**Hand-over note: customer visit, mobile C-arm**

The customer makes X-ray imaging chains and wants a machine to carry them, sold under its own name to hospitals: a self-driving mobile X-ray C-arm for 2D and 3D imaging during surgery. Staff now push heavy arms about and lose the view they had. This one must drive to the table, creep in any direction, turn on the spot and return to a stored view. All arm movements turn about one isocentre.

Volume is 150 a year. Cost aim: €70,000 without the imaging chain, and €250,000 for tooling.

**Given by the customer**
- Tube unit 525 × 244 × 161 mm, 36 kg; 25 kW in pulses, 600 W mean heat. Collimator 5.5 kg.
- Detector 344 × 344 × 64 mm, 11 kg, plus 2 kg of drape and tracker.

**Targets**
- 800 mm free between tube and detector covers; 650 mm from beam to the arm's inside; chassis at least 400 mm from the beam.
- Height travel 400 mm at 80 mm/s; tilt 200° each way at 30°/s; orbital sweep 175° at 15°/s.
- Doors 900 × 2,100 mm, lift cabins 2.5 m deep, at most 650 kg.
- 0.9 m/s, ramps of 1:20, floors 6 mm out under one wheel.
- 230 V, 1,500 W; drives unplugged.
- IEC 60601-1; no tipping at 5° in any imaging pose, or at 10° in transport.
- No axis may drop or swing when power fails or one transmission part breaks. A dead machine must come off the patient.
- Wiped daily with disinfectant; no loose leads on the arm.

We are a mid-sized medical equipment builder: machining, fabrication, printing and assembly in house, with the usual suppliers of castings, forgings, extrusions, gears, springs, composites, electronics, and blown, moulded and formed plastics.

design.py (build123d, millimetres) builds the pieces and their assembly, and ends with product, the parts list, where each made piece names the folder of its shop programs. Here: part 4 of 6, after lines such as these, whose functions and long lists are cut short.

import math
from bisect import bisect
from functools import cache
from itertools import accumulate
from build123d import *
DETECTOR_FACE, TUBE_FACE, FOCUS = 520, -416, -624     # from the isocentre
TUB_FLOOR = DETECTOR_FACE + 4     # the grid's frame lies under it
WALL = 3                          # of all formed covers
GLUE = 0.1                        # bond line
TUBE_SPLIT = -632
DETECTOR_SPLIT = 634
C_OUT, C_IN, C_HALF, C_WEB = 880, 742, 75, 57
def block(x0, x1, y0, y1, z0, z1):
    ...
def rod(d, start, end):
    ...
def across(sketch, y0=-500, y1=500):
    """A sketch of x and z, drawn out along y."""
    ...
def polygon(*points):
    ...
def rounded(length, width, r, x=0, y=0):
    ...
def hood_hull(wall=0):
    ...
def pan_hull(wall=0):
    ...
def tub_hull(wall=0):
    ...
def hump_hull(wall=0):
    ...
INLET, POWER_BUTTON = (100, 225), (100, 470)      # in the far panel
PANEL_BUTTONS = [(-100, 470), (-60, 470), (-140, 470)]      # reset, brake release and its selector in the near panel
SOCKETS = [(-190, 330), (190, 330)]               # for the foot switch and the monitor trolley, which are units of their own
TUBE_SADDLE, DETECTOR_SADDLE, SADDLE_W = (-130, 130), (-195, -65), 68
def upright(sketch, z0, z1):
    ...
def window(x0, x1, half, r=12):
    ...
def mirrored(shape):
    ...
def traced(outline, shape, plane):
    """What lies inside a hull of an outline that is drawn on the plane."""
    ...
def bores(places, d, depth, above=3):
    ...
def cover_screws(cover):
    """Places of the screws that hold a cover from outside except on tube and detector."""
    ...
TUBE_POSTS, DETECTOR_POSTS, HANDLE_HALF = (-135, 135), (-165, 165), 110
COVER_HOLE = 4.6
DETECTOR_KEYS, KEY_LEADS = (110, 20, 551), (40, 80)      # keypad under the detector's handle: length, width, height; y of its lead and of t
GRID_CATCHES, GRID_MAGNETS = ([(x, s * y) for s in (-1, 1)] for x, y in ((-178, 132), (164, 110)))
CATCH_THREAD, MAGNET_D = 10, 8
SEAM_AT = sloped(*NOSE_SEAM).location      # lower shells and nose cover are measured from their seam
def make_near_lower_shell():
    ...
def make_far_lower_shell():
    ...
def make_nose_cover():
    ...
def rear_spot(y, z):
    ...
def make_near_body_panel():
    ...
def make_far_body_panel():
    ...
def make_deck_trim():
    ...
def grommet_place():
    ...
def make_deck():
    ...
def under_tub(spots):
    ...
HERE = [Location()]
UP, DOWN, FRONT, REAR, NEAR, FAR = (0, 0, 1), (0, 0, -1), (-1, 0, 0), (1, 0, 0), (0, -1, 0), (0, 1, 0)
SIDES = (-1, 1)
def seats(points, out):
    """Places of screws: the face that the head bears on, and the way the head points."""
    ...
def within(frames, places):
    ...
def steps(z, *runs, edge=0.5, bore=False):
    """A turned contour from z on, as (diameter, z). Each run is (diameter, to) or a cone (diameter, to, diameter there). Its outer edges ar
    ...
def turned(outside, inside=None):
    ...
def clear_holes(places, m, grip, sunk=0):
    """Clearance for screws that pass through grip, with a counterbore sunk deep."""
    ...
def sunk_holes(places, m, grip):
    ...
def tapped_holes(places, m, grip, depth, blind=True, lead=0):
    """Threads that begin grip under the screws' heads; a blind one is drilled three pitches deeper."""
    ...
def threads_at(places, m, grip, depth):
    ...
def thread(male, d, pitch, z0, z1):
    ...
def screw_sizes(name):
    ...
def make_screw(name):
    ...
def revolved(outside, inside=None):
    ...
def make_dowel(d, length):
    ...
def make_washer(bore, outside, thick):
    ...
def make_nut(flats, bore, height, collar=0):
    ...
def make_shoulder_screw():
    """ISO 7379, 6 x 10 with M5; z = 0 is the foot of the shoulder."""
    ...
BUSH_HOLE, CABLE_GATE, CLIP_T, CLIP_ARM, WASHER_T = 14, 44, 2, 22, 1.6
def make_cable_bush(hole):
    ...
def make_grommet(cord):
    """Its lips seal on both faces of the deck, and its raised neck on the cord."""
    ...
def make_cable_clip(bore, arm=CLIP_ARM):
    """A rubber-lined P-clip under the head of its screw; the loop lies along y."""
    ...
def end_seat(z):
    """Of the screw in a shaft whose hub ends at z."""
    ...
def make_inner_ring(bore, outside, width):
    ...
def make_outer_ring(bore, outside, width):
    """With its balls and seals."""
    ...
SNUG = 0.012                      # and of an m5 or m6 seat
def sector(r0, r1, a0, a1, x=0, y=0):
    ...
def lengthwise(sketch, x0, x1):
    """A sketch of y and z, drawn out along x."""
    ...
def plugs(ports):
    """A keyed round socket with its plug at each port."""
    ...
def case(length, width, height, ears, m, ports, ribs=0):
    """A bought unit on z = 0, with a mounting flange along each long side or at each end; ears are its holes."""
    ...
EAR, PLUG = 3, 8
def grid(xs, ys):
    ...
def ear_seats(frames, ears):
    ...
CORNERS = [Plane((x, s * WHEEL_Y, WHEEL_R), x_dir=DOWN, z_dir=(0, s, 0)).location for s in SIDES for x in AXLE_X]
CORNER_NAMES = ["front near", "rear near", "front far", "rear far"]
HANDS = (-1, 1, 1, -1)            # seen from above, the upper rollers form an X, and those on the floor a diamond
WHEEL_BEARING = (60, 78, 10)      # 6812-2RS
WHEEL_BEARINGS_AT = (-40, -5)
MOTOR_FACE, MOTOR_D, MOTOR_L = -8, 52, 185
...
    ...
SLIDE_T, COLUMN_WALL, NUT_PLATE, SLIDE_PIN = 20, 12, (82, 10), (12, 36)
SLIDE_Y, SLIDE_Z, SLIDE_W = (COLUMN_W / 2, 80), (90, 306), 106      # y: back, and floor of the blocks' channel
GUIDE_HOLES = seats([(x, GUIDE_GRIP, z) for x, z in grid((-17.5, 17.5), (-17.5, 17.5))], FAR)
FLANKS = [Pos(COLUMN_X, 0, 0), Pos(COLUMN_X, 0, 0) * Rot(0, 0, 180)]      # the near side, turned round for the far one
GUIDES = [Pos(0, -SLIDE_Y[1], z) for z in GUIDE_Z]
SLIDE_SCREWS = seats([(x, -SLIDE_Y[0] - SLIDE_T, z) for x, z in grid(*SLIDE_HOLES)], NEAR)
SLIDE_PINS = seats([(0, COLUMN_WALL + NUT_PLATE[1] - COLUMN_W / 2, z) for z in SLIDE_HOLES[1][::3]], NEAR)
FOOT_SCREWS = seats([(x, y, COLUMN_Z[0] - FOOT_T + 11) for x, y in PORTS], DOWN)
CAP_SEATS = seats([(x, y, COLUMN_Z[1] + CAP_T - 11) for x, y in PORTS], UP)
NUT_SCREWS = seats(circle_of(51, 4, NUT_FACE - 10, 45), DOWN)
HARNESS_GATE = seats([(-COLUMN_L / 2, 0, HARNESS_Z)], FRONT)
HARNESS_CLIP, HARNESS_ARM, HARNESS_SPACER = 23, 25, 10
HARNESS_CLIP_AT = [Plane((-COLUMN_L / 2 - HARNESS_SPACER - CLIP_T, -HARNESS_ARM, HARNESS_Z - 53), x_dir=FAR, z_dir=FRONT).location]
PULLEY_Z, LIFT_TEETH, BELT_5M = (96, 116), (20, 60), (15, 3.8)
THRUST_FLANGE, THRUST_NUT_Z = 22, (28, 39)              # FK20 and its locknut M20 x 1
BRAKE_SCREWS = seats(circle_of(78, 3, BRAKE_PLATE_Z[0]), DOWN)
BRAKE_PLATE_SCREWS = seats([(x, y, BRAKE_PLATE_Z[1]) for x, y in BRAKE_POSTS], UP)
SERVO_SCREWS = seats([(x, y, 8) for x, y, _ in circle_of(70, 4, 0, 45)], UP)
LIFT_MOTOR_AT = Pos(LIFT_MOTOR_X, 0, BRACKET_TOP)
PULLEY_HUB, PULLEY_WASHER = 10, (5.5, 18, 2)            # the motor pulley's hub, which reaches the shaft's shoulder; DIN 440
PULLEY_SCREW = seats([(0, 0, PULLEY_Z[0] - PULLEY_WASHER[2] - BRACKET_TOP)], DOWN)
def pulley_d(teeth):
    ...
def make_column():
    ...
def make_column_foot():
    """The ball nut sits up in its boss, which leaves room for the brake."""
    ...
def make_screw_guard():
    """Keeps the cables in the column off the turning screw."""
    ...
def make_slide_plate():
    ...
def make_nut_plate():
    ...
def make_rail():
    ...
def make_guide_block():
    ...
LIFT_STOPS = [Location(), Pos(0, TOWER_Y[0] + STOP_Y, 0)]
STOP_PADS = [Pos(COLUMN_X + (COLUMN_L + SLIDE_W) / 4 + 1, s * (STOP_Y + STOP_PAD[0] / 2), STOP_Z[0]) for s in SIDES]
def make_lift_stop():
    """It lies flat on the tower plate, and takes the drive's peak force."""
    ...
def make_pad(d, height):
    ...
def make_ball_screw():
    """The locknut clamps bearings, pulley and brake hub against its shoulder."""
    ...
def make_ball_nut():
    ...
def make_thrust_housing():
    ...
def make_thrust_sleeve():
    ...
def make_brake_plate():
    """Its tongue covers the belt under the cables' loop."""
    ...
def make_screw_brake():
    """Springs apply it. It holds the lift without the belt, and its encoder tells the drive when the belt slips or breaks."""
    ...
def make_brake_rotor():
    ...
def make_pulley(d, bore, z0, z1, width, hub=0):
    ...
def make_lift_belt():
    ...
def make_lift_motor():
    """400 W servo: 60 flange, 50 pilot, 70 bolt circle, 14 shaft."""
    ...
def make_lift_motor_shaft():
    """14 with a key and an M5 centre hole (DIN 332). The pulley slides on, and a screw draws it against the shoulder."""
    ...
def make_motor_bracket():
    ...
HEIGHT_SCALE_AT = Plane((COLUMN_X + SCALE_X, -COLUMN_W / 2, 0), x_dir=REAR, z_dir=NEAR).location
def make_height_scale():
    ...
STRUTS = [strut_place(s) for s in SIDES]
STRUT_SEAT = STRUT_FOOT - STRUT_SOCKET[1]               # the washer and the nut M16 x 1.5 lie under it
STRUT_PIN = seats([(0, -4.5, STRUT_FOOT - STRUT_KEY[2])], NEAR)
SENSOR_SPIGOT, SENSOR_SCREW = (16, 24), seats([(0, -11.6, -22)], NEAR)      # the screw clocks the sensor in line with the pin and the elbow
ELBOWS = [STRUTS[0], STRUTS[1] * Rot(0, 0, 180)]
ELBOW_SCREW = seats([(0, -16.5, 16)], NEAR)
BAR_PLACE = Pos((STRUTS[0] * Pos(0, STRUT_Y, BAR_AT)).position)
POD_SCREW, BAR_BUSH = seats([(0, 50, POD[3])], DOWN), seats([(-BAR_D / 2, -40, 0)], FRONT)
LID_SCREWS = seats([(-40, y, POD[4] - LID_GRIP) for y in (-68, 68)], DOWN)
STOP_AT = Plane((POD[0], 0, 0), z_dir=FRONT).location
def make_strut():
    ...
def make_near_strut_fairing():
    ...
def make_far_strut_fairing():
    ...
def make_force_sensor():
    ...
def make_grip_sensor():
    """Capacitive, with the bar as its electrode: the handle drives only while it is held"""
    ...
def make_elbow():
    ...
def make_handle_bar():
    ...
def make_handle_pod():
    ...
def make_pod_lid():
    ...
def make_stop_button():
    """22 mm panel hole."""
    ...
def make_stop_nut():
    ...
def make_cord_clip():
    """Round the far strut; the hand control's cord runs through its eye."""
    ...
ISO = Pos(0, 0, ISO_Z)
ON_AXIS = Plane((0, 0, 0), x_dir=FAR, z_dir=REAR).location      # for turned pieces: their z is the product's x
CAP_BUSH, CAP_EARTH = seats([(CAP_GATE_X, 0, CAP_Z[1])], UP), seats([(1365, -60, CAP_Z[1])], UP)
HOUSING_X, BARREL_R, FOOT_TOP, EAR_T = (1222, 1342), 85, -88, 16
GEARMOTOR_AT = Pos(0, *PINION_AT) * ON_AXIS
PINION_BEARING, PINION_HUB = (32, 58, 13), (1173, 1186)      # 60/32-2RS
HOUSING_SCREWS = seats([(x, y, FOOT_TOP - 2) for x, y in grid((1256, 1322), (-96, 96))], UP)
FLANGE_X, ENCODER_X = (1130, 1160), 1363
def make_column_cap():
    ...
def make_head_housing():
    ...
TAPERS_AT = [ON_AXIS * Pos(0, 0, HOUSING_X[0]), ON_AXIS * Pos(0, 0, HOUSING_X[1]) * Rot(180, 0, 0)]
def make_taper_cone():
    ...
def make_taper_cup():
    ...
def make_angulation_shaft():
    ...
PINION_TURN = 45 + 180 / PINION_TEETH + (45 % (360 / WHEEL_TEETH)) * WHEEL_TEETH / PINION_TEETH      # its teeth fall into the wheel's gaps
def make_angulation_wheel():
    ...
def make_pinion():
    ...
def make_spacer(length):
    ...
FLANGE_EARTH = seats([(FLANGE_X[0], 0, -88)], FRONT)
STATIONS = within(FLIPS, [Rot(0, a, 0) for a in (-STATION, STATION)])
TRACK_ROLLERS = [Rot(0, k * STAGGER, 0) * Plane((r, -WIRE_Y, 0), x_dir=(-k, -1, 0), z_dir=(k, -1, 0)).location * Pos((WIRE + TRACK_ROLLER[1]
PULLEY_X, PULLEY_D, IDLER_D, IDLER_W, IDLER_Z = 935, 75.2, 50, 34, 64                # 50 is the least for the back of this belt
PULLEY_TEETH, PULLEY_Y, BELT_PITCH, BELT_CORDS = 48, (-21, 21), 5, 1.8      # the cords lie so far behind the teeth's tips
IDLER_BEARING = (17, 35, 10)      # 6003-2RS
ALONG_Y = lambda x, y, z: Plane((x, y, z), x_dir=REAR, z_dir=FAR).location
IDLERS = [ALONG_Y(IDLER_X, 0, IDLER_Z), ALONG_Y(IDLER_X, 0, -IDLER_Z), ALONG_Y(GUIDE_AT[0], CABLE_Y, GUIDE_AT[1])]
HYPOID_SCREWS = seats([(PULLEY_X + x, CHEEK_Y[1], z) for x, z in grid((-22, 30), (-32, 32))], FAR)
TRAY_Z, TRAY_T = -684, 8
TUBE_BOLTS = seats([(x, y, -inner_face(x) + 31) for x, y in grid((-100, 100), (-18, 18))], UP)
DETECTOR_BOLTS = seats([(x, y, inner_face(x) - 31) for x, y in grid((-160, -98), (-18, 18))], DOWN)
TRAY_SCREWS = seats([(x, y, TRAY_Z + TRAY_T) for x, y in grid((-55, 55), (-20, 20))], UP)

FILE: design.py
TANK_AT, TANK_EARS, TANK_TOP = Pos(0, 0, TRAY_Z + TRAY_T), grid((-70, 70), (-110, 110)), -515
COLLIMATOR, COLLIMATOR_EARS = (150, 150, 82), [(-84, 0), (84, 0)]
TANK_HIGH = TANK_TOP - TRAY_Z - TRAY_T
TANK_PORTS = seats([(195, y, 110) for y in (0, 45)], REAR) + seats([(x, y, TANK_HIGH) for x, y in ((150, 40), (-130, -50))], UP)      # feed, coolant in, collimator, pump
COLLIMATOR_PORT = seats([(75, 40, 45)], REAR)
PUMP, PUMP_EARS, PUMP_AT = (60, 50, 45), [(-36, 0), (36, 0)], Pos(150, -30, TANK_TOP)      # flanged on the tank's coolant outlet
PUMP_PORTS = seats([(PUMP[0] / 2, 12, 28)], REAR) + seats([(0, -PUMP[1] / 2, 32)], NEAR)
# Tube and detector each have a proximity sensor that looks to the front, the rear, either side, and along the beam.
facing = lambda at, out, top=UP: Plane(at, x_dir=Vector(top).cross(Vector(out)), z_dir=out).location      # its sockets lie toward top
TUBE_RADARS = [facing((-330, 0, -581), FRONT), facing((195, -51, -590), REAR), facing((0, -95, -565), NEAR), facing((0, 95, -565), FAR), facing((-135, 20, TANK_TOP), UP, FRONT)]
POST_SCREW = seats([(0, -110, TRAY_Z + TRAY_T + LUG_FOOT)], UP)
TUBE_POSTS_AT = [Pos(x, 0, 0) * Rot(0, 0, a) for x in TUBE_POSTS for a in (0, 180)]
PLATE_Z = (598, 606)
PLATE_SCREWS = seats([(x, y, PLATE_Z[0]) for x, y in ((-129, -20), (-129, 20), (-182, 0), (-77, 0))], DOWN)
DETECTOR_AT = Plane((0, 0, PLATE_Z[0]), x_dir=REAR, z_dir=DOWN).location
DETECTOR, DETECTOR_EARS = (344, 344, 64), grid((-186, 186), (-120, 120))      # active area 300 x 300
LINK, LINK_EARS, LINK_AT = (90, 120, 30), [(0, -67), (0, 67)], Pos(10, 0, PLATE_Z[1])
LINK_PORTS = (seats([(-45, y, 18) for y in (-50, 50)], FRONT) + seats([(45, y, 20) for y in (0, 40)], REAR)
              + seats([(28, -60, 18)], NEAR) + seats([(x, 60, 18) for x in (28, -28)], FAR))
DETECTOR_PORT = seats([(120, 0, 0)], DOWN)
DETECTOR_RADARS = [facing((-DETECTOR[0] / 2, 0, 574), FRONT, DOWN), *(facing(Vector(out) * DETECTOR[0] / 2 + (0, 0, z), out) for out, z in ((REAR, 556), (NEAR, 566), (FAR, 566))), facing((226, -90, PLATE_Z[0]), DOWN, FRONT)]
DETECTOR_RADAR_SCREWS = ear_seats(within([DETECTOR_AT.inverse()], DETECTOR_RADARS[:-1]), RADAR_EARS)
DETECTOR_POST_SCREWS = seats([(x, s * 148, PLATE_Z[1] + LUG_FOOT) for x in DETECTOR_POSTS for s in SIDES], UP)


def saddle(span, z, holes):
    """Lies on the C's inner face."""
    with BuildPart() as part:
        with BuildSketch() as outline:
            add(polygon((span[0], z), (span[1], z), (span[1], 2 * z), (span[0], 2 * z)))
            Circle(C_IN, mode=Mode.INTERSECT)
        add(across(outline.sketch, -SADDLE_W / 2, SADDLE_W / 2))
        add(holes, mode=Mode.SUBTRACT)
    return part.part


def make_tube_saddle():
    return saddle(TUBE_SADDLE, TRAY_Z, clear_holes(TUBE_BOLTS, 8, 40, 40) + tapped_holes(TRAY_SCREWS, 8, TRAY_T, 17))


def make_detector_saddle():
    return saddle(DETECTOR_SADDLE, PLATE_Z[1], clear_holes(DETECTOR_BOLTS, 8, 40, 120) + tapped_holes(PLATE_SCREWS, 8, 8, 20))


def make_tube_tray():
    with BuildPart() as part:
        add(upright(window(-160, 160, 126, 14), TRAY_Z, TRAY_Z + TRAY_T))
        add(sunk_holes(TRAY_SCREWS, 8, TRAY_T) + tapped_holes(ear_seats([TANK_AT], TANK_EARS), 8, EAR, TRAY_T, False), mode=Mode.SUBTRACT)
        add(tapped_holes(within(TUBE_POSTS_AT, POST_SCREW), 6, LUG_FOOT, TRAY_T, False), mode=Mode.SUBTRACT)
    return part.part


def tank_threads():
    """Places, size and depth of the tapped holes for collimator, pump and sensors."""
    return [(ear_seats(within([TANK_AT.inverse()], places), ears), m, EAR, depth) for places, ears, m, depth in
            (([Pos(0, 0, TANK_TOP)], COLLIMATOR_EARS, 6, 12), ([PUMP_AT], PUMP_EARS, 4, 7.5), (TUBE_RADARS, RADAR_EARS, 4, 7.5))]

def make_tube_tank():
    """Rotating anode tube and high-voltage generator in oil, with a coil for the coolant; the focus lies on its z axis."""
    with BuildPart() as part:
        add(lengthwise(rounded(190, TANK_HIGH, 22, 0, TANK_HIGH / 2), -195, 195))
        add(upright(rounded(170, 244, 6), 0, EAR))
        add([lengthwise(rounded(170, 100, 14, 0, 95), -330, -195), *plugs(TANK_PORTS)])
        with Locations([(x, 0, 95) for x in range(-318, -200, 16)]):
            Box(8, 180, 70, mode=Mode.SUBTRACT)
        add(clear_holes(ear_seats(HERE, TANK_EARS), 8, EAR) + [h for lot in tank_threads() for h in tapped_holes(*lot, False)], mode=Mode.SUBTRACT)
    return part.part


def make_collimator():
    with BuildPart() as part:
        add(case(*COLLIMATOR, COLLIMATOR_EARS, 6, COLLIMATOR_PORT))
        add(turned([(40, 10), (96, COLLIMATOR[2])]), mode=Mode.SUBTRACT)
    return part.part


def make_tube_post():
    """Pan and hood are screwed to its edge."""
    z, x = TRAY_Z + TRAY_T, TUBE_POSTS[0]
    foot = [(-100, z), (-124, z), (-150, -662), (-180, -662), (-180, TUBE_SPLIT), (-143, TUBE_SPLIT), (-140, -650), (-120, z + LUG_FOOT), (-100, z + LUG_FOOT)]
    with BuildPart() as part:
        for shape, corners in ((pan_hull, foot), (hood_hull, [*foot[4:6], (-148, -598), (-180, -598)])):
            add(lengthwise(traced(polygon(*corners), shape(WALL + 2 * GLUE), Plane.YZ.offset(x - POST_T / 2)), -POST_T / 2, POST_T / 2))
        add(clear_holes(POST_SCREW, 6, LUG_FOOT) + [Pos(-x, 0, 0) * h for h in pilots([cover_screws("hood")[0], cover_screws("pan")[0]])], mode=Mode.SUBTRACT)
    return part.part


def make_detector_plate():
    with BuildPart() as part:
        with BuildSketch(Plane.XY.offset(PLATE_Z[0])):
            add([window(-204, 204, 174, 14), rounded(70, 92, 10, 211, DETECTOR_RADARS[-1].position.Y)])
            add([rounded(90, 200, 14, 122, 0), *(rounded(130, 70, 14, -90, y) for y in (-100, 100))], mode=Mode.SUBTRACT)
        extrude(amount=PLATE_Z[1] - PLATE_Z[0])
        add(sunk_holes(PLATE_SCREWS, 8, 8) + tapped_holes(ear_seats([DETECTOR_AT], DETECTOR_EARS), 6, EAR, 8, False), mode=Mode.SUBTRACT)
        add(tapped_holes(DETECTOR_POST_SCREWS, 5, LUG_FOOT, 8, False) + tapped_holes(ear_seats([LINK_AT], LINK_EARS), 4, EAR, 8, False) + radar_holes(DETECTOR_RADARS[-1], 8), mode=Mode.SUBTRACT)
    return part.part


def make_detector():
    with BuildPart() as part:
        add(case(*DETECTOR, DETECTOR_EARS, 6, DETECTOR_PORT))
        add(tapped_holes(DETECTOR_RADAR_SCREWS, 4, EAR, 8, False), mode=Mode.SUBTRACT)
    return part.part


@cache
def detector_post(k):
    """Holds tub and hump at the near corner k."""
    x, z = DETECTOR_POSTS[k], PLATE_Z[1]
    outline = polygon((-139, z), (-200, z), (-200, 680), (-157, 680), (-157, z + LUG_FOOT), (-139, z + LUG_FOOT))
    with BuildPart() as part:
        for shape, span in ((tub_hull, (600, DETECTOR_SPLIT)), (hump_hull, (DETECTOR_SPLIT, 700))):
            add(shape(WALL + GLUE) & (lengthwise(outline, x - 9, x + 9) & block(-300, 300, -300, 0, *span)))
        add(clear_holes([DETECTOR_POST_SCREWS[2 * k]], 5, LUG_FOOT) + pilots([cover_screws("tub")[2 * k], cover_screws("hump")[2 * k]]), mode=Mode.SUBTRACT)
    return part.part


def make_near_front_post():
    return detector_post(0)


def make_near_rear_post():
    return detector_post(1)


def make_far_front_post():
    return mirrored(detector_post(0))


def make_far_rear_post():
    return mirrored(detector_post(1))


def handle_seats():
    return [at * Pos(0, 0, -WALL - DOUBLER_T) * Rot(180, 0, 0) for at in cover_screws("handle")]


DOUBLER_T = 6


def make_handle_doubler():
    """Spreads a pull on the handle over the tub."""
    with BuildPart() as part:
        add(tub_hull(WALL + GLUE) & upright(window(-310, -258, HANDLE_HALF + 16, 8), 560, 611))
        add(upright(window(-303, -265, HANDLE_HALF - 20, 6), 560, 611), mode=Mode.SUBTRACT)
        add([at * turned([(COVER_HOLE, -12), (COVER_HOLE, 0), (9, 0), (9, 20)]) for at in handle_seats()], mode=Mode.SUBTRACT)
    return part.part


def make_detector_handle():
    with BuildPart() as part:
        with BuildLine() as path:
            FilletPolyline((-276, -HANDLE_HALF, 612), (-344, -HANDLE_HALF, 552), (-344, HANDLE_HALF, 552), (-276, HANDLE_HALF, 612), radius=26)
        with BuildSketch(Plane(path.line @ 0, z_dir=path.line % 0)):
            Circle(10)
        sweep()
        add([at * rod(15, (0, 0, -2), (0, 0, 14)) for at in cover_screws("handle")])
        add([tub_hull(-GLUE), *pilots(handle_seats(), 11 + DOUBLER_T)], mode=Mode.SUBTRACT)
    return part.part


KEY_POD, KEY_POD_WALL = (-255, 104, 529, 592), 2.5      # front, half width, from, to
KEYS_AT, ARM_STOP_AT = (Plane((KEY_POD[0], y, DETECTOR_KEYS[2]), x_dir=FAR, z_dir=FRONT).location for y in (0, KEY_LEADS[1]))


def make_keypad_pod():
    """The step under the detector's handle."""
    x, half, z0, z1 = KEY_POD
    lump = lambda wall: lengthwise(rounded(2 * (half - wall), z1 - z0 - 2 * wall, 9 - wall, 0, (z0 + z1) / 2), x + wall, -215)
    with BuildPart() as part:
        add(lump(0))
        fillet(part.faces().sort_by(Axis.X)[0].edges(), 3)
        add([lump(KEY_POD_WALL), tub_hull(-GLUE)], mode=Mode.SUBTRACT)
        add(bores([ARM_STOP_AT], 16.2, 4) + bores([KEYS_AT * Pos(KEY_LEADS[0], 0)], COVER_HOLE, 4), mode=Mode.SUBTRACT)
    return part.part


def make_detector_keypad():
    """With it the machine is moved from the sterile side"""
    with BuildPart() as part:
        add(upright(rounded(*DETECTOR_KEYS[:2], 5), 0, 0.6))
        with Locations((0, 0, 0.6)), GridLocations(17, 0, 6, 1):
            Cylinder(6, 1.2)
    return part.part


def make_arm_stop():
    """16 mm panel hole"""
    return revolved(steps(-18, (16, 0), (22, 2), (12, 6), (24, 12), (24, 15, 17)))


# The anti-scatter grid is the detector's face. It comes off without a tool: two catches are turned a quarter, and the knob pulls it off two magnets.
# These are measured down from the tub's floor.
FACE_AT, GRID_FRAME_T = under_tub([(0, 0)])[0], TUB_FLOOR - DETECTOR_FACE
FACE_X, FACE_HALF, FACE_WINDOW, GRID = (-200, 172), 165, 304, (312, 2.5)
FACE_CATCH, FACE_KNOB, FACE_KNOB_AT = (36, 24, 6), (18, 5), Pos(-182, 0, GRID_FRAME_T)      # catch: length, width, corner
MAGNET_T, CATCH_TURN, FACE_NOTCH = (2, 5), 90, (44, 3)      # a notch for the fingers in each side of the frame


def grid_rebate():
    return upright(rounded(GRID[0] + 2 * GLUE, GRID[0] + 2 * GLUE, 6 + GLUE), 0, GRID[1])


def magnet_seats():
    return [rod(MAGNET_D + 2 * GLUE, (x, y, 0), (x, y, MAGNET_T[0])) for x, y in GRID_MAGNETS]


def make_grid_frame():
    length, width, r = FACE_CATCH
    with BuildPart() as part:
        with BuildSketch():
            add(window(*FACE_X, FACE_HALF, 18))
            RectangleRounded(FACE_WINDOW, FACE_WINDOW, 8, mode=Mode.SUBTRACT)
            with Locations(GRID_CATCHES):
                RectangleRounded(length + 0.6, width + 0.6, r + 0.3, mode=Mode.SUBTRACT)
            with GridLocations(0, 2 * FACE_HALF, 1, 2):
                RectangleRounded(FACE_NOTCH[0], 2 * FACE_NOTCH[1], 2, mode=Mode.SUBTRACT)
        extrude(amount=GRID_FRAME_T)
        add([grid_rebate(), *magnet_seats(), *tapped_holes([FACE_KNOB_AT], 4, 0, GRID_FRAME_T, False)], mode=Mode.SUBTRACT)
    return part.part


def make_scatter_grid():
    with BuildPart() as part:
        add(upright(rounded(GRID[0], GRID[0], 6), 0, GRID[1]))
    return part.part


def make_magnet(thick):
    return revolved(steps(0, (MAGNET_D, thick), edge=0.2))


def make_catch_base():
    """Its boss locates the grid's frame."""
    with BuildPart() as part:
        add(upright(rounded(*FACE_CATCH), 0, GRID_FRAME_T - 0.1))
        add(turned([(CATCH_THREAD, -9), (CATCH_THREAD, 0)]))
        add([turned([(7.06, -6), (7.06, -3), (5.06, -3), (5.06, GRID_FRAME_T)]), upright(sector(5.8, 9.2, -10, CATCH_TURN + 10), 2, GRID_FRAME_T)], mode=Mode.SUBTRACT)
    return part.part


def make_face_catch():
    """Shut: the wing lies across the frame's slot, on a spring detent."""
    length, width, r = FACE_CATCH
    with BuildPart() as part:
        add(upright(rounded(width - 2, length - 2, r), GRID_FRAME_T, GRID_FRAME_T + 2))
        add(upright(rounded(5, length - 6, 2), GRID_FRAME_T + 2, GRID_FRAME_T + 5))
        add([turned([(7, -5.97), (7, -3.03), (5, -3.03), (5, GRID_FRAME_T)]), upright(sector(6, 9, -10, 10), 2.2, GRID_FRAME_T)])
    return part.part


def make_face_knob():
    d, high = FACE_KNOB
    return revolved([(4, 0.5 - GRID_FRAME_T), (4, 0), (d - 8, 0), (d - 8, high - 3), (d, high - 2), (d, high - 0.5), (d - 1, high)])


def make_beam_window():
    with BuildPart() as part:
        add(upright(rounded(90, 84, 18), 0, 0.5))
    return part.part


# ---------------------------------------------------------------- parts list
PIECES, BODIES, COPIES = {}, {"frame": []}, {}
STEEL, C45, STAINLESS, ALUMINIUM, CASTING, PRINTED = "mild steel S235", "steel C45", "stainless steel 304", "aluminium 6061-T6", "aluminium A356", "PA12"
GEAR_STEEL, PLATE_STEEL = "case-hardening steel 16MnCr5", "structural steel S355"
WHITE, GREY, ORANGE, DARK, FRAME_GREY = "#f4f4f4 paint", "#c6c6c6 paint", "#ec6602 paint", "#1c1c1e plastic", "#7d8084 paint"
WHEELS = [f"{corner} wheel" for corner in CORNER_NAMES]
TRACK_BODIES = [f"track roller {k + 1}" for k in range(len(STATIONS) * len(TRACK_ROLLERS))]
IDLER_BODIES = ["upper idler", "lower idler", "cable guide"]
AXLE_BODIES, CATCH_BODIES = ["rocker", "frame"] * 2, ["near catch", "far catch"]


def on(body, places=HERE):
    """Places on a body; above the column they are given from the isocentre."""
    base = ISO if body in ("head", "carriage", "C", "screen", "hand control", "pinion", "orbit pulley", "drum", "grid") else Location()
    return [("lift" if body == "head" else body, base * at) for at in places]


def each(bodies, frames, places=HERE):
    return [(body, frame * at) for body, frame in zip(bodies, frames) for at in places]


def listed(name, shape, spots, words):
    PIECES[name], COPIES[name] = words, [at for _, at in spots]
    for k, (body, _) in enumerate(spots):
        BODIES.setdefault(body, []).append(f"{name}-{k + 1}")
    return [at * shape for at in COPIES[name]]


def made(name, shape, spots, material, finish, **words):
    return listed(name, shape, spots, {"folder": name.lower().replace(" ", "_"), "material": material, "finish": finish, **words})


def bought(name, shape, spots, sold_as, grams=None, finish=None, **words):
    return listed(name, shape, spots, {"bought": sold_as, **({"grams": grams, "finish": "steel"} if grams else {}), **({"finish": finish} if finish else {}), **words})


def screws(name, size, spots):
    return bought(name, make_screw(size), spots, size)


def named(name, numbers=None):
    return [f"{name}-{k}" for k in numbers or range(1, len(COPIES[name]) + 1)]


def share(name, k, of):
    """The k-th of as many equal lots of a piece's copies."""
    lot = len(COPIES[name]) // of
    return named(name, range(k * lot + 1, (k + 1) * lot + 1))


def place_of(copy):
    name, number = copy.rsplit("-", 1)
    return COPIES[name][int(number) - 1]


def point(place, x=0, y=0, z=0):
    return [round(v, 3) for v in (place * Pos(x, y, z)).position]


def way(place, towards=UP):
    return [round(v, 5) for v in (place * Pos(*towards)).position - place.position]


def put(copies, side, travel):
    return [{"put": [copies] if isinstance(copies, str) else copies, "from": list(side), "travel": travel}]


def led(copies, *path):
    return [{"put": [copies] if isinstance(copies, str) else copies, "path": [list(move) for move in path]}]


def driven(copies, travel=None):
    """Screws and pins go in along their own z."""
    lots = {}
    for copy in named(copies) if isinstance(copies, str) else copies:
        lots.setdefault(tuple(way(place_of(copy))), []).append(copy)
    return [step for side, lot in lots.items() for step in put(lot, side, travel or screw_sizes(PIECES[lot[0].rsplit("-", 1)[0]]["bought"])[1] + 2)]


def group(name, first, *rest):
    return [{"group": name, "steps": [{"put": [first] if isinstance(first, str) else first}, *(step for lot in rest for step in lot)]}]


def paired(firsts, seconds, how):
    firsts, seconds = (named(c) if isinstance(c, str) and c in COPIES else [c] if isinstance(c, str) else c for c in (firsts, seconds))
    return [[a, seconds[k * len(seconds) // len(firsts)], how] for k, a in enumerate(firsts)]


def hinge(name, base, place, moves=None, **words):
    return {"name": name, "type": "hinge", "on": base, "moves": moves or name, "at": point(place), "axis": way(place), **words}


def run(body, *corners):
    return [(b, at.position) for b, at in on(body, [Pos(*p) for p in corners])]


def lead(body, port, out, start=PLUG):
    """From a plug straight outward."""
    return run(body, point(port, z=start), point(port, z=start + out))


def cable(d, first, *rest, finish="black rubber"):
    """From one lead to the other; the corners between are rounded to four diameters, or as far as the legs allow."""
    bodies, corners = zip(*first, *(corner for lot in rest[:-1] for corner in lot), *rest[-1][::-1])
    legs = [b - a for a, b in zip(corners, corners[1:])]
    needs = [0, *(4 * d * math.tan(math.radians(a.get_angle(b)) / 2) for a, b in zip(legs, legs[1:])), 0]
    room = [min(1, leg.length / (a + b + 0.01)) for leg, a, b in zip(legs, needs, needs[1:])]
    spots = [(bodies[0], corners[0], legs[0])]
    for k in range(1, len(legs)):
        spots += [(bodies[k], corners[k] + leg.normalized() * s * needs[k] * min(room[k - 1:k + 1]), leg) for s, leg in zip(SIDES, legs[k - 1:k + 1])]
    spots.append((bodies[-1], corners[-1], legs[-1]))
    spots = [b for a, b in zip([None, *spots], spots) if a is None or (a[1] - b[1]).length > 0.5]
    return {"d": d, "finish": finish, "through": [[body, [round(v, 1) for v in at], [round(v, 3) for v in leg.normalized()]] for body, at, leg in spots]}


if __name__ == "__main__":
    ROLLER_BODIES = [f"{corner} roller {k + 1}" for corner in CORNER_NAMES for k in range(ROLLERS)]
    ROLLER_FRAMES = [corner * at for corner, hand in zip(CORNERS, HANDS) for at in roller_places(hand)]
    TRACK_FRAMES, IDLER_FRAMES = within([ISO], within(STATIONS, TRACK_ROLLERS)), within([ISO], IDLERS)
    HANDED = {hand: each([w for w, h in zip(WHEELS, HANDS) if h == hand], [c for c, h in zip(CORNERS, HANDS) if h == hand]) for hand in SIDES}
    BEARING_SEATS = [Pos(0, 0, z) for z in WHEEL_BEARINGS_AT]
    IDLER_SEATS = [Pos(0, 0, z) for z in (-IDLER_W / 2, IDLER_W / 2 - IDLER_BEARING[2])]
    STUD_ENDS, ON_WASHER, ON_LUG = within(IDLERS[2:], [Pos(0, 0, IDLER_W / 2)]), [Pos(0, 0, WASHER_T)], [Pos(0, 0, 1)]
    PULLEY_AT, INLET_AT, POWER_BUTTON_AT = ALONG_Y(PULLEY_X, 0, 0), rear_spot(*INLET), rear_spot(*POWER_BUTTON)
    PINION_PLACE = GEARMOTOR_AT * Rot(0, 0, PINION_TURN)
    BUTTONS_AT, SOCKETS_AT = ([rear_spot(*at) for at in spots] for spots in (PANEL_BUTTONS, SOCKETS))
    CATCHES_AT = within([ISO], under_tub(GRID_CATCHES))
    SHAFT_ENDS = on("pinion", within([PINION_PLACE], end_seat(PINION_HUB[0]))) + on("orbit pulley", within([PULLEY_AT], end_seat(PULLEY_Y[0])))
    WHEEL_MOTOR, WHEEL_BALLS = "brushless motor 48 V 200 W with brake and encoder, planetary gearbox 26:1", "ball bearing 6812-2RS"
    GUIDE_UNIT, SCREW_UNIT, THRUST_UNIT = "linear guide, size 25", "ball screw 25 x 5 with safety nut", "fixed bearing unit FK20"
    BRAKE_UNIT = "flat spring brake 24 V 12 N m with encoder, bore 20"
    SLIP_UNIT = "slip ring 60 mm: 2 ways of 600 V 60 A pulsed, 2 of earth, 3 of 40 A peak, 36 of 2 A, Ethernet, and a two-way union for coolant"
    LIFT_SERVO, TURN_SERVO, ORBIT_SERVO = (f"servo motor 48 V 400 W with brake and absolute encoder{gear}" for gear in ("", ", planetary gearbox 100:1", ", hypoid gearbox 50:1"))
    TAPER_UNIT, ENCODER_UNIT, SWIVEL_UNIT = "taper roller bearing 32018", "absolute ring encoder 24 V, bore 75", "friction swivel 3 N m"
    TRACK_UNIT, REEL_UNIT, COVER_SCREW = "track roller NATV15", "spring reel with rotary feed-through for cores and coolant", "TAPPING 4.2x13"
    PINION_BALLS, CATCH_UNIT = "ball bearing 60/32-2RS", "quarter-turn catch with spring detent, M10 x 1"

    assembly = Compound(children=[
        # frame
        *made("Floor plate", make_floor_plate(), on("frame"), STEEL, FRAME_GREY),  # Floor plate
        *made("Side plate", make_side_plate(), on("frame", SIDE_PLATES), STEEL, FRAME_GREY),  # Side plate
        *made("Nose plate", make_nose_plate(), on("frame"), STEEL, FRAME_GREY),  # Nose plate
        *made("Nose ledge", make_nose_ledge(), on("frame"), STEEL, FRAME_GREY),  # Nose ledge
        *made("Cross wall", make_cross_wall(), on("frame"), STEEL, FRAME_GREY),  # Cross wall
        *made("Front wall", make_front_wall(), on("frame"), STEEL, FRAME_GREY),  # Front wall
        *made("Rear wall", make_rear_wall(), on("frame"), STEEL, FRAME_GREY),  # Rear wall
        *made("Near tower plate", make_near_tower_plate(), on("frame"), STEEL, FRAME_GREY),  # Near tower plate
        *made("Far tower plate", make_far_tower_plate(), on("frame"), STEEL, FRAME_GREY),  # Far tower plate
        *made("Outrigger", make_outrigger(), on("frame", OUTRIGGERS), STEEL, FRAME_GREY),  # Outrigger
        *made("Gusset", make_gusset(), on("frame", GUSSETS), STEEL, FRAME_GREY),  # Gusset
        *made("Rear stay", make_rear_stay(), on("frame"), STEEL, FRAME_GREY),  # Rear stay
        *bought("Gate bush", make_cable_bush(CABLE_GATE), on("frame", CROSS_GATES + FRONT_GATES + REAR_GATES + TOWER_GATE) + on("lift", within(FLANKS[:1], HARNESS_GATE)) + on("head", CAP_BUSH),
                "snap bush for a 44 mm hole, nylon", 4, DARK, material="nylon"),  # Gate bush
        *bought("Loop clip", make_cable_clip(LOOP_CLIP[0]), on("frame", LOOP_CLIPS[:1]), f"rubber-lined P-clip {LOOP_CLIP[0]} mm", 12),  # Loop clip
        *bought("Feed clip", make_cable_clip(LOOP_CLIP[1]), on("frame", LOOP_CLIPS[1:]), f"rubber-lined P-clip {LOOP_CLIP[1]} mm", 11),  # Feed clip
        *bought("Cord grip", make_cable_clip(CORD_CLIP), on("frame", CORD_CLIP_AT), "rubber-lined P-clip 4 mm", 6),  # Cord grip
        *screws("Clip screw", "ISO4762 M5x10", on("frame", LOOP_CLIPS + CORD_CLIP_AT)),  # Clip screw
        *made("Ballast", make_ballast(), on("frame"), STEEL, FRAME_GREY),  # Ballast
        *screws("Ballast screw", "ISO4762 M10x50", on("frame", BALLAST_SCREWS)),  # Ballast screw
        # wheels
        *made("Rocker beam", make_rocker_beam(), on("rocker", ROCKER_BEAMS), STEEL, FRAME_GREY),  # Rocker beam
        *made("Rocker end", make_rocker_end(), on("rocker", SIDE_PLATES), STEEL, FRAME_GREY),  # Rocker end
        *bought("Rocker bush", make_rocker_bush(), on("rocker", ROCKER_BUSHES), "flanged bush of sintered bronze 20 x 24 x 16", 18, "bronze"),  # Rocker bush
        *bought("Rocker pin", make_dowel(*ROCKER_PIN), on("frame", [PIVOT]), "ISO2338 20x140"),  # Rocker pin
        *made("Wheel axle", make_wheel_axle(), each(AXLE_BODIES, CORNERS), C45, "blackened steel"),  # Wheel axle
        *screws("Axle screw", "ISO4762 M8x20", each(AXLE_BODIES, CORNERS, AXLE_SCREWS)),  # Axle screw
        *bought("Wheel motor", make_wheel_motor(), each(AXLE_BODIES, CORNERS), WHEEL_MOTOR, 1900, DARK, threads=threads_at(MOTOR_SCREWS, 5, 9 - MOTOR_FACE, 10)),  # Wheel motor
        *bought("Wheel motor shaft", make_wheel_motor_shaft(), each(WHEELS, CORNERS), WHEEL_MOTOR, 60),  # Wheel motor shaft
        *made("Bearing spacer", make_bearing_spacer(), each(AXLE_BODIES, CORNERS), STAINLESS, "stainless steel"),  # Bearing spacer
        *made("Bearing retainer", make_bearing_retainer(), each(AXLE_BODIES, CORNERS), STAINLESS, "stainless steel"),  # Bearing retainer
        *screws("Wheel motor screw", "ISO4762 M5x25", each(AXLE_BODIES, CORNERS, MOTOR_SCREWS)),  # Wheel motor screw
        *bought("Wheel inner ring", make_inner_ring(*WHEEL_BEARING), each(AXLE_BODIES, CORNERS, BEARING_SEATS), WHEEL_BALLS, 40),  # Wheel inner ring
        *bought("Wheel outer ring", make_outer_ring(*WHEEL_BEARING), each(WHEELS, CORNERS, BEARING_SEATS), WHEEL_BALLS, 66),  # Wheel outer ring
        *made("Cone hub", make_cone_hub(), each(WHEELS, CORNERS), STAINLESS, "stainless steel"),  # Cone hub
        *bought("Drive pin", make_dowel(8, 16), each(WHEELS, CORNERS, DRIVE_PINS), "ISO2338 8x16"),  # Drive pin
        *made("Drive cap", make_drive_cap(), each(WHEELS, CORNERS), STAINLESS, "stainless steel", threads=[thread(True, 30, LOCK_PITCH, 29, 41)]),  # Drive cap
        *screws("Drive cap screw", "ISO4762 M4x16", each(WHEELS, CORNERS, CAP_SCREWS)),  # Drive cap screw
        *made("Left wheel body", make_left_wheel_body(), HANDED[1], ALUMINIUM, "aluminium"),  # Left wheel body
        *made("Right wheel body", make_right_wheel_body(), HANDED[-1], ALUMINIUM, "aluminium"),  # Right wheel body
        *made("Wheel lock", make_wheel_lock(), each(WHEELS, CORNERS), ALUMINIUM, "aluminium", threads=[thread(False, 30, LOCK_PITCH, 34, WHEEL_HALF)]),  # Wheel lock
        *screws("Jam screw", "ISO4026 M6x16", each(WHEELS, CORNERS, JAM_SCREW)),  # Jam screw
        *bought("Roller pin", make_dowel(*ROLLER_PIN), each([w for w in WHEELS for _ in range(ROLLERS)], ROLLER_FRAMES, [Pos(0, 0, -ROLLER_PIN[1] / 2)]), "hardened stainless dowel pin ISO 8734, 8 x 90", 35, "stainless steel"),  # Roller pin
        *made("Roller core", make_roller_core(), each(ROLLER_BODIES, ROLLER_FRAMES), STAINLESS, "stainless steel"),  # Roller core
        *bought("Roller bush", make_roller_bush(), each(ROLLER_BODIES, ROLLER_FRAMES, ROLLER_BUSHES), "flanged bush with PTFE lining 8 x 10 x 9.5", 3, "bronze"),  # Roller bush
        *made("Roller tread", make_roller_tread(), each(ROLLER_BODIES, ROLLER_FRAMES), "TPU", "#8c8c8c plastic"),  # Roller tread
        # supply and controls
        *bought("Battery", case(*BATTERY, BATTERY_EARS, 8, BATTERY_PORTS), on("frame", [BATTERY_AT]), "LiFePO4 battery 48 V 50 Ah with protection, thermistor and 80 A fuse", 24000, DARK),  # Battery
        *screws("Battery screw", "ISO4762 M8x16", on("frame", ear_seats([BATTERY_AT], BATTERY_EARS))),  # Battery screw
        *made("Generator shelf", make_generator_shelf(), on("frame", [SHELF_AT]), STEEL, "zinc steel"),  # Generator shelf
        *screws("Shelf screw", "ISO4762 M8x16", on("frame", SHELF_SCREWS)),  # Shelf screw
        *bought("Generator", case(*GENERATOR, GENERATOR_EARS, 6, GENERATOR_PORTS, 9), on("frame", [GENERATOR_AT]), "X-ray inverter 25 kW with energy store, 48 V input", 32000, "aluminium"),  # Generator
        *screws("Generator screw", "ISO4762 M6x10", on("frame", ear_seats([GENERATOR_AT], GENERATOR_EARS))),  # Generator screw
        *bought("Servo drive", case(*DRIVE, DRIVE_EARS, 4, DRIVE_PORTS, 5), on("frame", DRIVES_AT), "servo drive 48 V 15 A, 40 A peak, with fieldbus, safe torque off, limit inputs, second encoder input, two brake outputs and a rescue input", 350, DARK),  # Servo drive
        *bought("Distribution block", case(*SPLITTER, SPLITTER_EARS, 4, SPLITTER_PORTS), on("frame", [SPLITTER_AT]), "distribution block 58 V with seven slow fuses of 15 A", 400, DARK),  # Distribution block
        *screws("Drive screw", "ISO4762 M4x10", on("frame", DRIVE_SCREWS)),  # Drive screw
        *bought("Power unit", case(*POWER_UNIT, POWER_EARS, 6, POWER_PORTS, 6), on("frame", [POWER_AT]), "isolating charger 230 V to 54 V 1350 W, input limited to 1500 W, with switch, fuses and fan", 15000, "aluminium"),  # Power unit
        *bought("Computer", case(*COMPUTER, COMPUTER_EARS, 6, COMPUTER_PORTS, 8), on("frame", [COMPUTER_AT]), "motion and image computer 24 V 150 W with radio receiver, video and network ports", 6500, DARK),  # Computer
        *screws("Rear unit screw", "ISO4762 M6x10", on("frame", ear_seats([POWER_AT], POWER_EARS) + ear_seats([COMPUTER_AT], COMPUTER_EARS))),  # Rear unit screw
        *bought("Cooler", make_cooler(), on("frame"), "liquid cooler 20 W a kelvin, with two fans 24 V 8 W", 1400, DARK, threads=threads_at(COOLER_SCREWS, 5, STAY_Z[1] - STAY_Z[0], 9)),  # Cooler
        *screws("Cooler screw", "ISO4762 M5x20", on("frame", COOLER_SCREWS)),  # Cooler screw
        *bought("Converter", case(*CONVERTER, CONVERTER_EARS, 4, CONVERTER_PORTS, 6), on("frame", [CONVERTER_AT]), "DC/DC converter 48 V to 24 V 15 A, with outlets fused at 10 A, 3 A and 1 A", 550, "aluminium"),  # Converter
        *bought("Contactor", case(*CONTACTOR, CONTACTOR_EARS, 4, CONTACTOR_PORTS), on("frame", [CONTACTOR_AT]), "DC contactor 48 V 100 A with mirror contact, coil 24 V", 430, DARK),  # Contactor
        *bought("Fuse block", case(*FUSES, FUSE_EARS, 4, FUSE_PORTS), on("frame", [FUSES_AT]), "fuse block 58 V with fuses of 50 A and 15 A", 180, DARK),  # Fuse block
        *screws("Side unit screw", "ISO4762 M4x10", on("frame", SIDE_UNIT_SCREWS)),  # Side unit screw
        *bought("Backup battery", case(*BACKUP, BACKUP_EARS, 4, BACKUP_PORT), on("frame", [BACKUP_AT]), "buffer battery 24 V 1.5 Ah with charger and 3 A fuse", 450, DARK),  # Backup battery
        *screws("Backup screw", "ISO4762 M4x10", on("frame", ear_seats([BACKUP_AT], BACKUP_EARS))),  # Backup screw
        *bought("Proximity sensor", case(*RADAR, RADAR_EARS, 4, RADAR_PORTS), on("frame", RADARS_AT) + on("C", TUBE_RADARS + DETECTOR_RADARS), "safety radar sensor 60 GHz, 24 V 2 W", 60, DARK),  # Proximity sensor
        *screws("Proximity screw", "ISO4762 M4x10", on("frame", ear_seats(RADARS_AT, RADAR_EARS)) + on("C", ear_seats(TUBE_RADARS + DETECTOR_RADARS, RADAR_EARS))),  # Proximity screw
        *made("Safety board", make_safety_board(), on("frame", [BOARD_AT]), "FR4", "green"),  # Safety board
        *bought("Standoff", make_standoff(), on("frame", BOARD_FEET), "hexagon spacer M3 x 12, male and female", 3, "brass", threads=[thread(True, 3, 0.5, 0, -6), thread(False, 3, 0.5, STANDOFF, STANDOFF - 7)]),  # Standoff
        *screws("Board screw", "ISO4762 M3x6", on("frame", within(BOARD_FEET, [Pos(0, 0, STANDOFF + BOARD[2])]))),  # Board screw
        *bought("Limit sensor", make_sensor(), on("frame", SWITCHES), "inductive limit switch M12, 24 V", 30, threads=[thread(True, 12, 1, 10, -SENSOR_REACH)]),  # Limit sensor
        *bought("Sensor nut", make_nut(18, 12, 6), on("frame", SWITCHES), "ISO4035 M12x1"),  # Sensor nut

        *bought("Mains socket", make_mains_socket(), on("frame", [INLET_AT]), "locking mains inlet 230 V 16 A with earth", 30, DARK, threads=[thread(True, 23.8, 1.5, 0, -22)]),  # Mains socket
        *bought("Foot switch socket", make_mains_socket(), on("frame", SOCKETS_AT[:1]), "sealed panel socket, 5 poles, 24 V", 25, DARK, threads=[thread(True, 23.8, 1.5, 0, -22)]),  # Foot switch socket
        *bought("Monitor socket", make_mains_socket(), on("frame", SOCKETS_AT[1:]), "sealed panel socket for video and isolated Ethernet", 25, DARK, threads=[thread(True, 23.8, 1.5, 0, -22)]),  # Monitor socket
        *bought("Socket nut", make_nut(29, 23.8, 5), on("frame", within([INLET_AT, *SOCKETS_AT], [Pos(0, 0, -WALL - 5.3)])), "locknut of the socket", 4, DARK, threads=[thread(False, 23.8, 1.5, 0, 5)]),  # Socket nut
        *bought("Power button", make_power_button(), on("frame", [POWER_BUTTON_AT]), "latching push button 22 mm, 60 V 1 A", 30, "stainless steel", threads=[thread(True, 22, 1, 0, -30)]),  # Power button
        *bought("Reset button", make_power_button(), on("frame", BUTTONS_AT[:1]), "push button 22 mm, 24 V 2 A", 30, "#2b62c8 plastic", threads=[thread(True, 22, 1, 0, -30)]),  # Reset button
        *bought("Release button", make_power_button(), on("frame", BUTTONS_AT[1:2]), "push button 22 mm, 24 V 3 A, guarded", 30, "#e8c21c plastic", threads=[thread(True, 22, 1, 0, -30)]),  # Release button
        *bought("Release selector", make_selector(), on("frame", BUTTONS_AT[2:]), "rotary switch 22 mm, five positions, 24 V 3 A", 40, DARK, threads=[thread(True, 22, 1, 0, -30)]),  # Release selector
        *bought("Button nut", make_nut(26, 22, 4), on("frame", within([POWER_BUTTON_AT, *BUTTONS_AT], [Pos(0, 0, -WALL - 4.1)])), "locknut of the push button", 3, threads=[thread(False, 22, 1, 0, 4)]),  # Button nut
        *bought("Earth lug", make_washer(5.3, 10, 1), on("frame", EARTH_AT) + on("head", CAP_EARTH) + on("carriage", FLANGE_EARTH), "ring terminal M5", finish="brass"),  # Earth lug
        *screws("Earth screw", "ISO4762 M5x8", on("frame", within(EARTH_AT, ON_LUG)) + on("head", within(CAP_EARTH, ON_LUG)) + on("carriage", within(FLANGE_EARTH, ON_LUG))),  # Earth screw
        # covers of the chassis
        *made("Near lower shell", make_near_lower_shell(), on("frame", [SEAM_AT]), "ABS", GREY),  # Near lower shell
        *made("Far lower shell", make_far_lower_shell(), on("frame", [SEAM_AT]), "ABS", GREY),  # Far lower shell
        *made("Sill lug", make_sill_lug(), on("frame", turned_over(SIDE_TOP)), "ABS", DARK),  # Sill lug
        *made("Nose lug", make_nose_lug(), on("frame", NOSE_LUGS), "ABS", DARK),  # Nose lug
        *screws("Sill screw", "ISO4762 M5x20", on("frame", SILL_SCREWS + opposite(SILL_SCREWS))),  # Sill screw
        *made("Front lug", make_front_lug(), on("frame", turned_over(LEDGE_Z[1], FRONT_LUG_T)), "ABS", DARK),  # Front lug
        *screws("Ledge screw", "TAPPING 4.2x25", on("frame", LEDGE_SCREWS + opposite(LEDGE_SCREWS))),  # Ledge screw
        *made("Tail lug", make_tail_lug(), on("frame", turned_over(SIDE_TOP)), "ABS", DARK),  # Tail lug
        *screws("Tail lug screw", "ISO4762 M5x20", on("frame", TAIL_SCREWS + opposite(TAIL_SCREWS))),  # Tail lug screw
        *made("Tail strap", make_tail_strap(), on("frame"), PRINTED, DARK),  # Tail strap
        *screws("Tail screw", COVER_SCREW, on("frame", cover_screws("tail"))),  # Tail screw
        *made("Wheel cover", make_wheel_cover(), on("frame", POD_MOUTHS), "PC-ABS", "#c6c6c6 plastic"),  # Wheel cover
        *made("Cable guard", make_cable_guard(), on("frame", within(POD_MOUTHS, [GUARD_AT])), "rubber EPDM", "black rubber"),  # Cable guard
        *made("Nose cover", make_nose_cover(), on("frame", [SEAM_AT]), "ABS", GREY),  # Nose cover
        *made("Nose rib", make_nose_rib(), on("frame"), PRINTED, DARK),  # Nose rib
        *screws("Nose screw", COVER_SCREW, on("frame", cover_screws("nose"))),  # Nose screw
        *made("Near body panel", make_near_body_panel(), on("frame"), "ABS", WHITE),  # Near body panel
        *made("Far body panel", make_far_body_panel(), on("frame"), "ABS", WHITE),  # Far body panel
        *made("Panel lug", make_panel_lug(), on("frame", turned_over(SHOULDER_Z)), "ABS", DARK),  # Panel lug
        *bought("Panel screw", make_shoulder_screw(), on("frame", PANEL_SCREWS + opposite(PANEL_SCREWS)), "shoulder screw ISO 7379, 6 x 10, M5", 6, threads=[thread(True, 5, 0.8, 0, -9.5)]),  # Panel screw
        *screws("Stay screw", "ISO7380 M5x16", on("frame", cover_screws("panel"))),  # Stay screw
        *made("Deck", make_deck(), on("frame"), "ABS", GREY),  # Deck
        *bought("Cord grommet", make_grommet(CORD_CLIP), on("frame", [grommet_place()]), "sealing grommet IP67 for a 12 mm hole and a 4 mm cord", 2, "#a4a6a9 rubber", material="rubber"),  # Cord grommet
        *made("Deck trim", make_deck_trim(), on("frame"), "ABS", ORANGE),  # Deck trim
        *made("Column wiper", make_column_wiper(), on("frame"), "acetal (POM)", "#c6c6c6 plastic"),  # Column wiper
        *screws("Wiper screw", "ISO7380 M5x16", on("frame", COLLAR_SEATS)),  # Wiper screw
        # handle
        *made("Strut", make_strut(), on("frame", ELBOWS), C45, "blackened steel", threads=[thread(True, 16, 1.5, STRUT_SEAT - 1, STRUT_SEAT - 14)]),  # Strut
        *bought("Strut pin", make_dowel(*STRUT_KEY[:2]), on("frame", within(ELBOWS, STRUT_PIN)), "ISO2338 5x10"),  # Strut pin
        *bought("Strut washer", make_washer(17, 30, 3), on("frame", within(ELBOWS, [Pos(0, 0, STRUT_SEAT - 3)])), "ISO7089 M16"),  # Strut washer
        *bought("Strut nut", make_nut(24, 16, 8), on("frame", within(ELBOWS, [Pos(0, 0, STRUT_SEAT - 11)])), "ISO4035 M16x1.5"),  # Strut nut
        *made("Near strut fairing", make_near_strut_fairing(), on("frame", STRUTS[:1]), "ABS", GREY),  # Near strut fairing
        *made("Far strut fairing", make_far_strut_fairing(), on("frame", STRUTS[1:]), "ABS", GREY),  # Far strut fairing
        *made("Cord clip", make_cord_clip(), on("frame", STRUTS[1:]), "ABS", GREY),  # Cord clip
        *bought("Force sensor", make_force_sensor(), on("frame", ELBOWS), "three-axis force sensor 500 N, 24 V", 160, DARK, threads=threads_at(ELBOW_SCREW, 4, 5.5, 7) + threads_at(SENSOR_SCREW, 4, 3.6, 4.5)),  # Force sensor
        *screws("Force sensor screw", "ISO10642 M4x8", on("frame", within(ELBOWS, SENSOR_SCREW))),  # Force sensor screw
        *made("Elbow", make_elbow(), on("frame", ELBOWS), PRINTED, GREY),  # Elbow
        *screws("Elbow screw", "ISO7380 M4x10", on("frame", within(ELBOWS, ELBOW_SCREW))),  # Elbow screw
        *made("Handle bar", make_handle_bar(), on("frame", [BAR_PLACE]), "aluminium 6063-T6", "aluminium"),  # Handle bar
        *made("Handle pod", make_handle_pod(), on("frame", [BAR_PLACE]), PRINTED, GREY),  # Handle pod
        *bought("Grip sensor", make_grip_sensor(), on("frame", [BAR_PLACE]), "capacitive touch switch 24 V", 12, DARK),  # Grip sensor
        *screws("Pod screw", "ISO7380 M4x10", on("frame", within([BAR_PLACE], POD_SCREW))),  # Pod screw
        *made("Pod lid", make_pod_lid(), on("frame", [BAR_PLACE]), PRINTED, GREY),  # Pod lid
        *screws("Lid screw", COVER_SCREW, on("frame", within([BAR_PLACE], LID_SCREWS))),  # Lid screw
        *bought("Stop button", make_stop_button(), on("frame", [BAR_PLACE * STOP_AT]), "emergency stop 22 mm, two channels, 24 V 3 A", 45, "#d01818 plastic", threads=[thread(True, 22, 1, 0, -32)]),  # Stop button
        *bought("Stop nut", make_stop_nut(), on("frame", [BAR_PLACE * STOP_AT]), "locknut of the emergency stop", 3, DARK, threads=[thread(False, 22, 1, -2.5, -8.5)]),  # Stop nut
        # lift
        *bought("Rail", make_rail(), on("frame", FLANKS), GUIDE_UNIT, 2200, threads=threads_at(within([FLANKS[0].inverse()], RAIL_SCREWS[0]), 6, 12, 12)),  # Rail
        *bought("Rail bed", make_rail_bed(), on("frame", FLANKS), "steel-filled epoxy chocking resin", 90, "#55575a plastic", material="resin"),  # Rail bed
        *screws("Rail screw", "ISO4762 M6x20", on("frame", RAIL_SCREWS[0] + RAIL_SCREWS[1])),  # Rail screw
        *bought("Guide block", make_guide_block(), on("lift", within(FLANKS, GUIDES)), GUIDE_UNIT, 510, threads=threads_at(GUIDE_HOLES, 6, 8, 9)),  # Guide block
        *made("Slide plate", make_slide_plate(), on("lift", FLANKS), ALUMINIUM, "aluminium"),  # Slide plate
        *screws("Guide screw", "ISO4762 M6x16", on("lift", within(within(FLANKS, GUIDES), GUIDE_HOLES))),  # Guide screw
        *made("Nut plate", make_nut_plate(), on("lift", FLANKS), PLATE_STEEL, "zinc steel"),  # Nut plate
        *bought("Slide pin", make_dowel(SLIDE_PIN[0] + SNUG, SLIDE_PIN[1]), on("lift", within(FLANKS, SLIDE_PINS)), "hardened dowel pin DIN 6325, 12 x 36", 32),  # Slide pin
        *screws("Slide screw", "ISO4762 M10x45", on("lift", within(FLANKS, SLIDE_SCREWS))),  # Slide screw
        *made("Column", make_column(), on("lift", FLANKS[:1]), "aluminium 6063-T6", "aluminium"),  # Column
        *made("Height scale", make_height_scale(), on("lift", [HEIGHT_SCALE_AT]), "PET", "#a4a6a9 plastic"),  # Height scale
        *made("Column foot", make_column_foot(), on("lift", FLANKS[:1]), ALUMINIUM, "aluminium"),  # Column foot
        *screws("Foot screw", "ISO4762 M10x30", on("lift", within(FLANKS[:1], FOOT_SCREWS))),  # Foot screw
        *bought("Ball screw", make_ball_screw(), on("lift screw", FLANKS[:1]), SCREW_UNIT, 2400, threads=[thread(True, 20, 1, THRUST_NUT_Z[0] - 1, THRUST_NUT_Z[1] + 1)]),  # Ball screw
        *bought("Ball nut", make_ball_nut(), on("lift", FLANKS[:1]), SCREW_UNIT, 500),  # Ball nut
        *screws("Nut screw", "ISO4762 M6x25", on("lift", within(FLANKS[:1], NUT_SCREWS))),  # Nut screw
        *made("Screw guard", make_screw_guard(), on("lift", FLANKS[:1]), "aluminium 6063-T6", "aluminium"),  # Screw guard
        *bought("Harness clip", make_cable_clip(HARNESS_CLIP, HARNESS_ARM), on("lift", within(FLANKS[:1], HARNESS_CLIP_AT)), f"rubber-lined P-clip {HARNESS_CLIP} mm", 15),  # Harness clip
        *bought("Harness spacer", make_spacer(HARNESS_SPACER), on("lift", within(FLANKS[:1], [HARNESS_CLIP_AT[0] * Pos(0, 0, -CLIP_T - HARNESS_SPACER)])), f"spacer 10 x 5.3 x {HARNESS_SPACER}", 2, "aluminium"),  # Harness spacer
        *screws("Harness screw", "ISO4762 M5x20", on("lift", within(FLANKS[:1], HARNESS_CLIP_AT))),  # Harness screw
        *bought("Thrust housing", make_thrust_housing(), on("frame", FLANKS[:1]), THRUST_UNIT, 950, "blackened steel"),  # Thrust housing
        *bought("Thrust sleeve", make_thrust_sleeve(), on("lift screw", FLANKS[:1]), THRUST_UNIT, 280),  # Thrust sleeve
        *bought("Thrust locknut", make_nut(30, 20, THRUST_NUT_Z[1] - THRUST_NUT_Z[0]), on("lift screw", [FLANKS[0] * Pos(0, 0, THRUST_NUT_Z[0])]), "locknut M20 x 1 with set screw", 40, threads=[thread(False, 20, 1, 0, THRUST_NUT_Z[1] - THRUST_NUT_Z[0])]),  # Thrust locknut
        *screws("Thrust screw", "ISO4762 M6x45", on("frame", THRUST_SCREWS)),  # Thrust screw
        *bought("Thrust nut", make_nut(10, 6, 5.2, 1.8), on("frame", within(THRUST_SCREWS, seats([(0, 0, -12 - THRUST_FLANGE)], DOWN))), "ISO7040 M6"),  # Thrust nut
        *bought("Screw brake", make_screw_brake(), on("frame", FLANKS[:1]), BRAKE_UNIT, 850, DARK, threads=threads_at(BRAKE_SCREWS, 5, 5, 10)),  # Screw brake
        *bought("Brake rotor", make_brake_rotor(), on("lift screw", FLANKS[:1]), BRAKE_UNIT, 200),  # Brake rotor
        *made("Brake plate", make_brake_plate(), on("frame", FLANKS[:1]), STEEL, "zinc steel"),  # Brake plate
        *screws("Brake screw", "ISO10642 M5x12", on("frame", within(FLANKS[:1], BRAKE_SCREWS))),  # Brake screw
        *bought("Brake post", make_nut(10, 6, BRAKE_POST_L), on("frame", within(FLANKS[:1], [Pos(x, y, FLOOR_Z[1]) for x, y in BRAKE_POSTS])), f"hexagon spacer M6 x {BRAKE_POST_L}, steel", 35, threads=[thread(False, 6, 1, 0, BRAKE_POST_L)]),  # Brake post
        *screws("Brake plate screw", "ISO4762 M6x16", on("frame", within(FLANKS[:1], BRAKE_PLATE_SCREWS))),  # Brake plate screw
        *screws("Brake post screw", "ISO4762 M6x25", on("frame", POST_SCREWS)),  # Brake post screw
        *bought("Screw pulley", make_pulley(pulley_d(LIFT_TEETH[1]), 20, *PULLEY_Z, BELT_5M[0]), on("lift screw", FLANKS[:1]), "toothed pulley HTD 60-5M-15", 480, "aluminium"),  # Screw pulley
        *bought("Motor pulley", make_pulley(pulley_d(LIFT_TEETH[0]), 14, *PULLEY_Z, BELT_5M[0], PULLEY_HUB), on("lift rotor", [Pos(LIFT_MOTOR_X, 0, 0)]), "toothed pulley HTD 20-5M-15", 110),  # Motor pulley
        *bought("Lift belt", make_lift_belt(), on("frame"), "toothed belt HTD 575-5M-15", 35, "black rubber", material="rubber"),  # Lift belt
        *bought("Lift motor", make_lift_motor(), on("frame", [LIFT_MOTOR_AT]), LIFT_SERVO, 1750, DARK),  # Lift motor
        *bought("Lift motor shaft", make_lift_motor_shaft(), on("lift rotor", [LIFT_MOTOR_AT]), LIFT_SERVO, 90, threads=threads_at(PULLEY_SCREW, 5, PULLEY_WASHER[2] + 0.5, 12.5)),  # Lift motor shaft
        *bought("Pulley washer", make_washer(*PULLEY_WASHER), on("lift rotor", [LIFT_MOTOR_AT * PULLEY_SCREW[0] * Pos(0, 0, -PULLEY_WASHER[2])]), "wide washer DIN 440, M5", 4),  # Pulley washer
        *screws("Pulley screw", "ISO4762 M5x12", on("lift rotor", within([LIFT_MOTOR_AT], PULLEY_SCREW))),  # Pulley screw
        *screws("Lift motor screw", "ISO4762 M5x14", on("frame", within([LIFT_MOTOR_AT], SERVO_SCREWS))),  # Lift motor screw
        *made("Motor bracket", make_motor_bracket(), on("frame", [BRACKET_AT]), STEEL, "zinc steel"),  # Motor bracket
        *bought("Slot washer", make_washer(6.4, 12, WASHER_T), on("frame", BRACKET_SCREWS) + on("carriage", HYPOID_SCREWS), "ISO7089 M6"),  # Slot washer
        *screws("Bracket screw", "ISO4762 M6x16", on("frame", within(BRACKET_SCREWS, ON_WASHER))),  # Bracket screw
        *made("Lift stop", make_lift_stop(), on("frame", LIFT_STOPS), STEEL, "zinc steel"),  # Lift stop
        *screws("Stop screw", "ISO4762 M10x35", on("frame", STOP_SCREWS[0] + STOP_SCREWS[1])),  # Stop screw
        *bought("Upper buffer", make_pad(*STOP_PAD), on("frame", STOP_PADS), "FOOT 16x10"),  # Upper buffer
        *bought("Lower buffer", make_pad(14, 6), on("frame", within(FLANKS, seats([(0, -sum(SLIDE_Y) / 2, FLOOR_Z[1])], DOWN))), "FOOT 14x6"),  # Lower buffer
        # head
        *made("Column cap", make_column_cap(), on("head"), ALUMINIUM, "aluminium"),  # Column cap
        *screws("Cap screw", "ISO4762 M10x30", on("lift", within(FLANKS[:1], CAP_SEATS))),  # Cap screw
        *made("Head housing", make_head_housing(), on("head"), CASTING, "aluminium"),  # Head housing
        *screws("Housing screw", "ISO4762 M10x40", on("head", HOUSING_SCREWS)),  # Housing screw
        *bought("Taper cup", make_taper_cup(), on("head", TAPERS_AT), TAPER_UNIT, 620),  # Taper cup
        *bought("Taper cone", make_taper_cone(), on("carriage", TAPERS_AT), TAPER_UNIT, 1130),  # Taper cone
        *made("Angulation shaft", make_angulation_shaft(), on("carriage", [ON_AXIS]), C45, "blackened steel", threads=[thread(True, 90, 2, HOUSING_X[1] + 2, ENCODER_X)]),  # Angulation shaft
        *made("Angulation wheel", make_angulation_wheel(), on("carriage", [ON_AXIS]), GEAR_STEEL, "steel"),  # Angulation wheel
        *made("Pinion", make_pinion(), on("pinion", [PINION_PLACE]), GEAR_STEEL, "steel"),  # Pinion
        *bought("Pinion inner ring", make_inner_ring(*PINION_BEARING), on("pinion", [PINION_PLACE * Pos(0, 0, PINION_HUB[0])]), PINION_BALLS, 45),  # Pinion inner ring
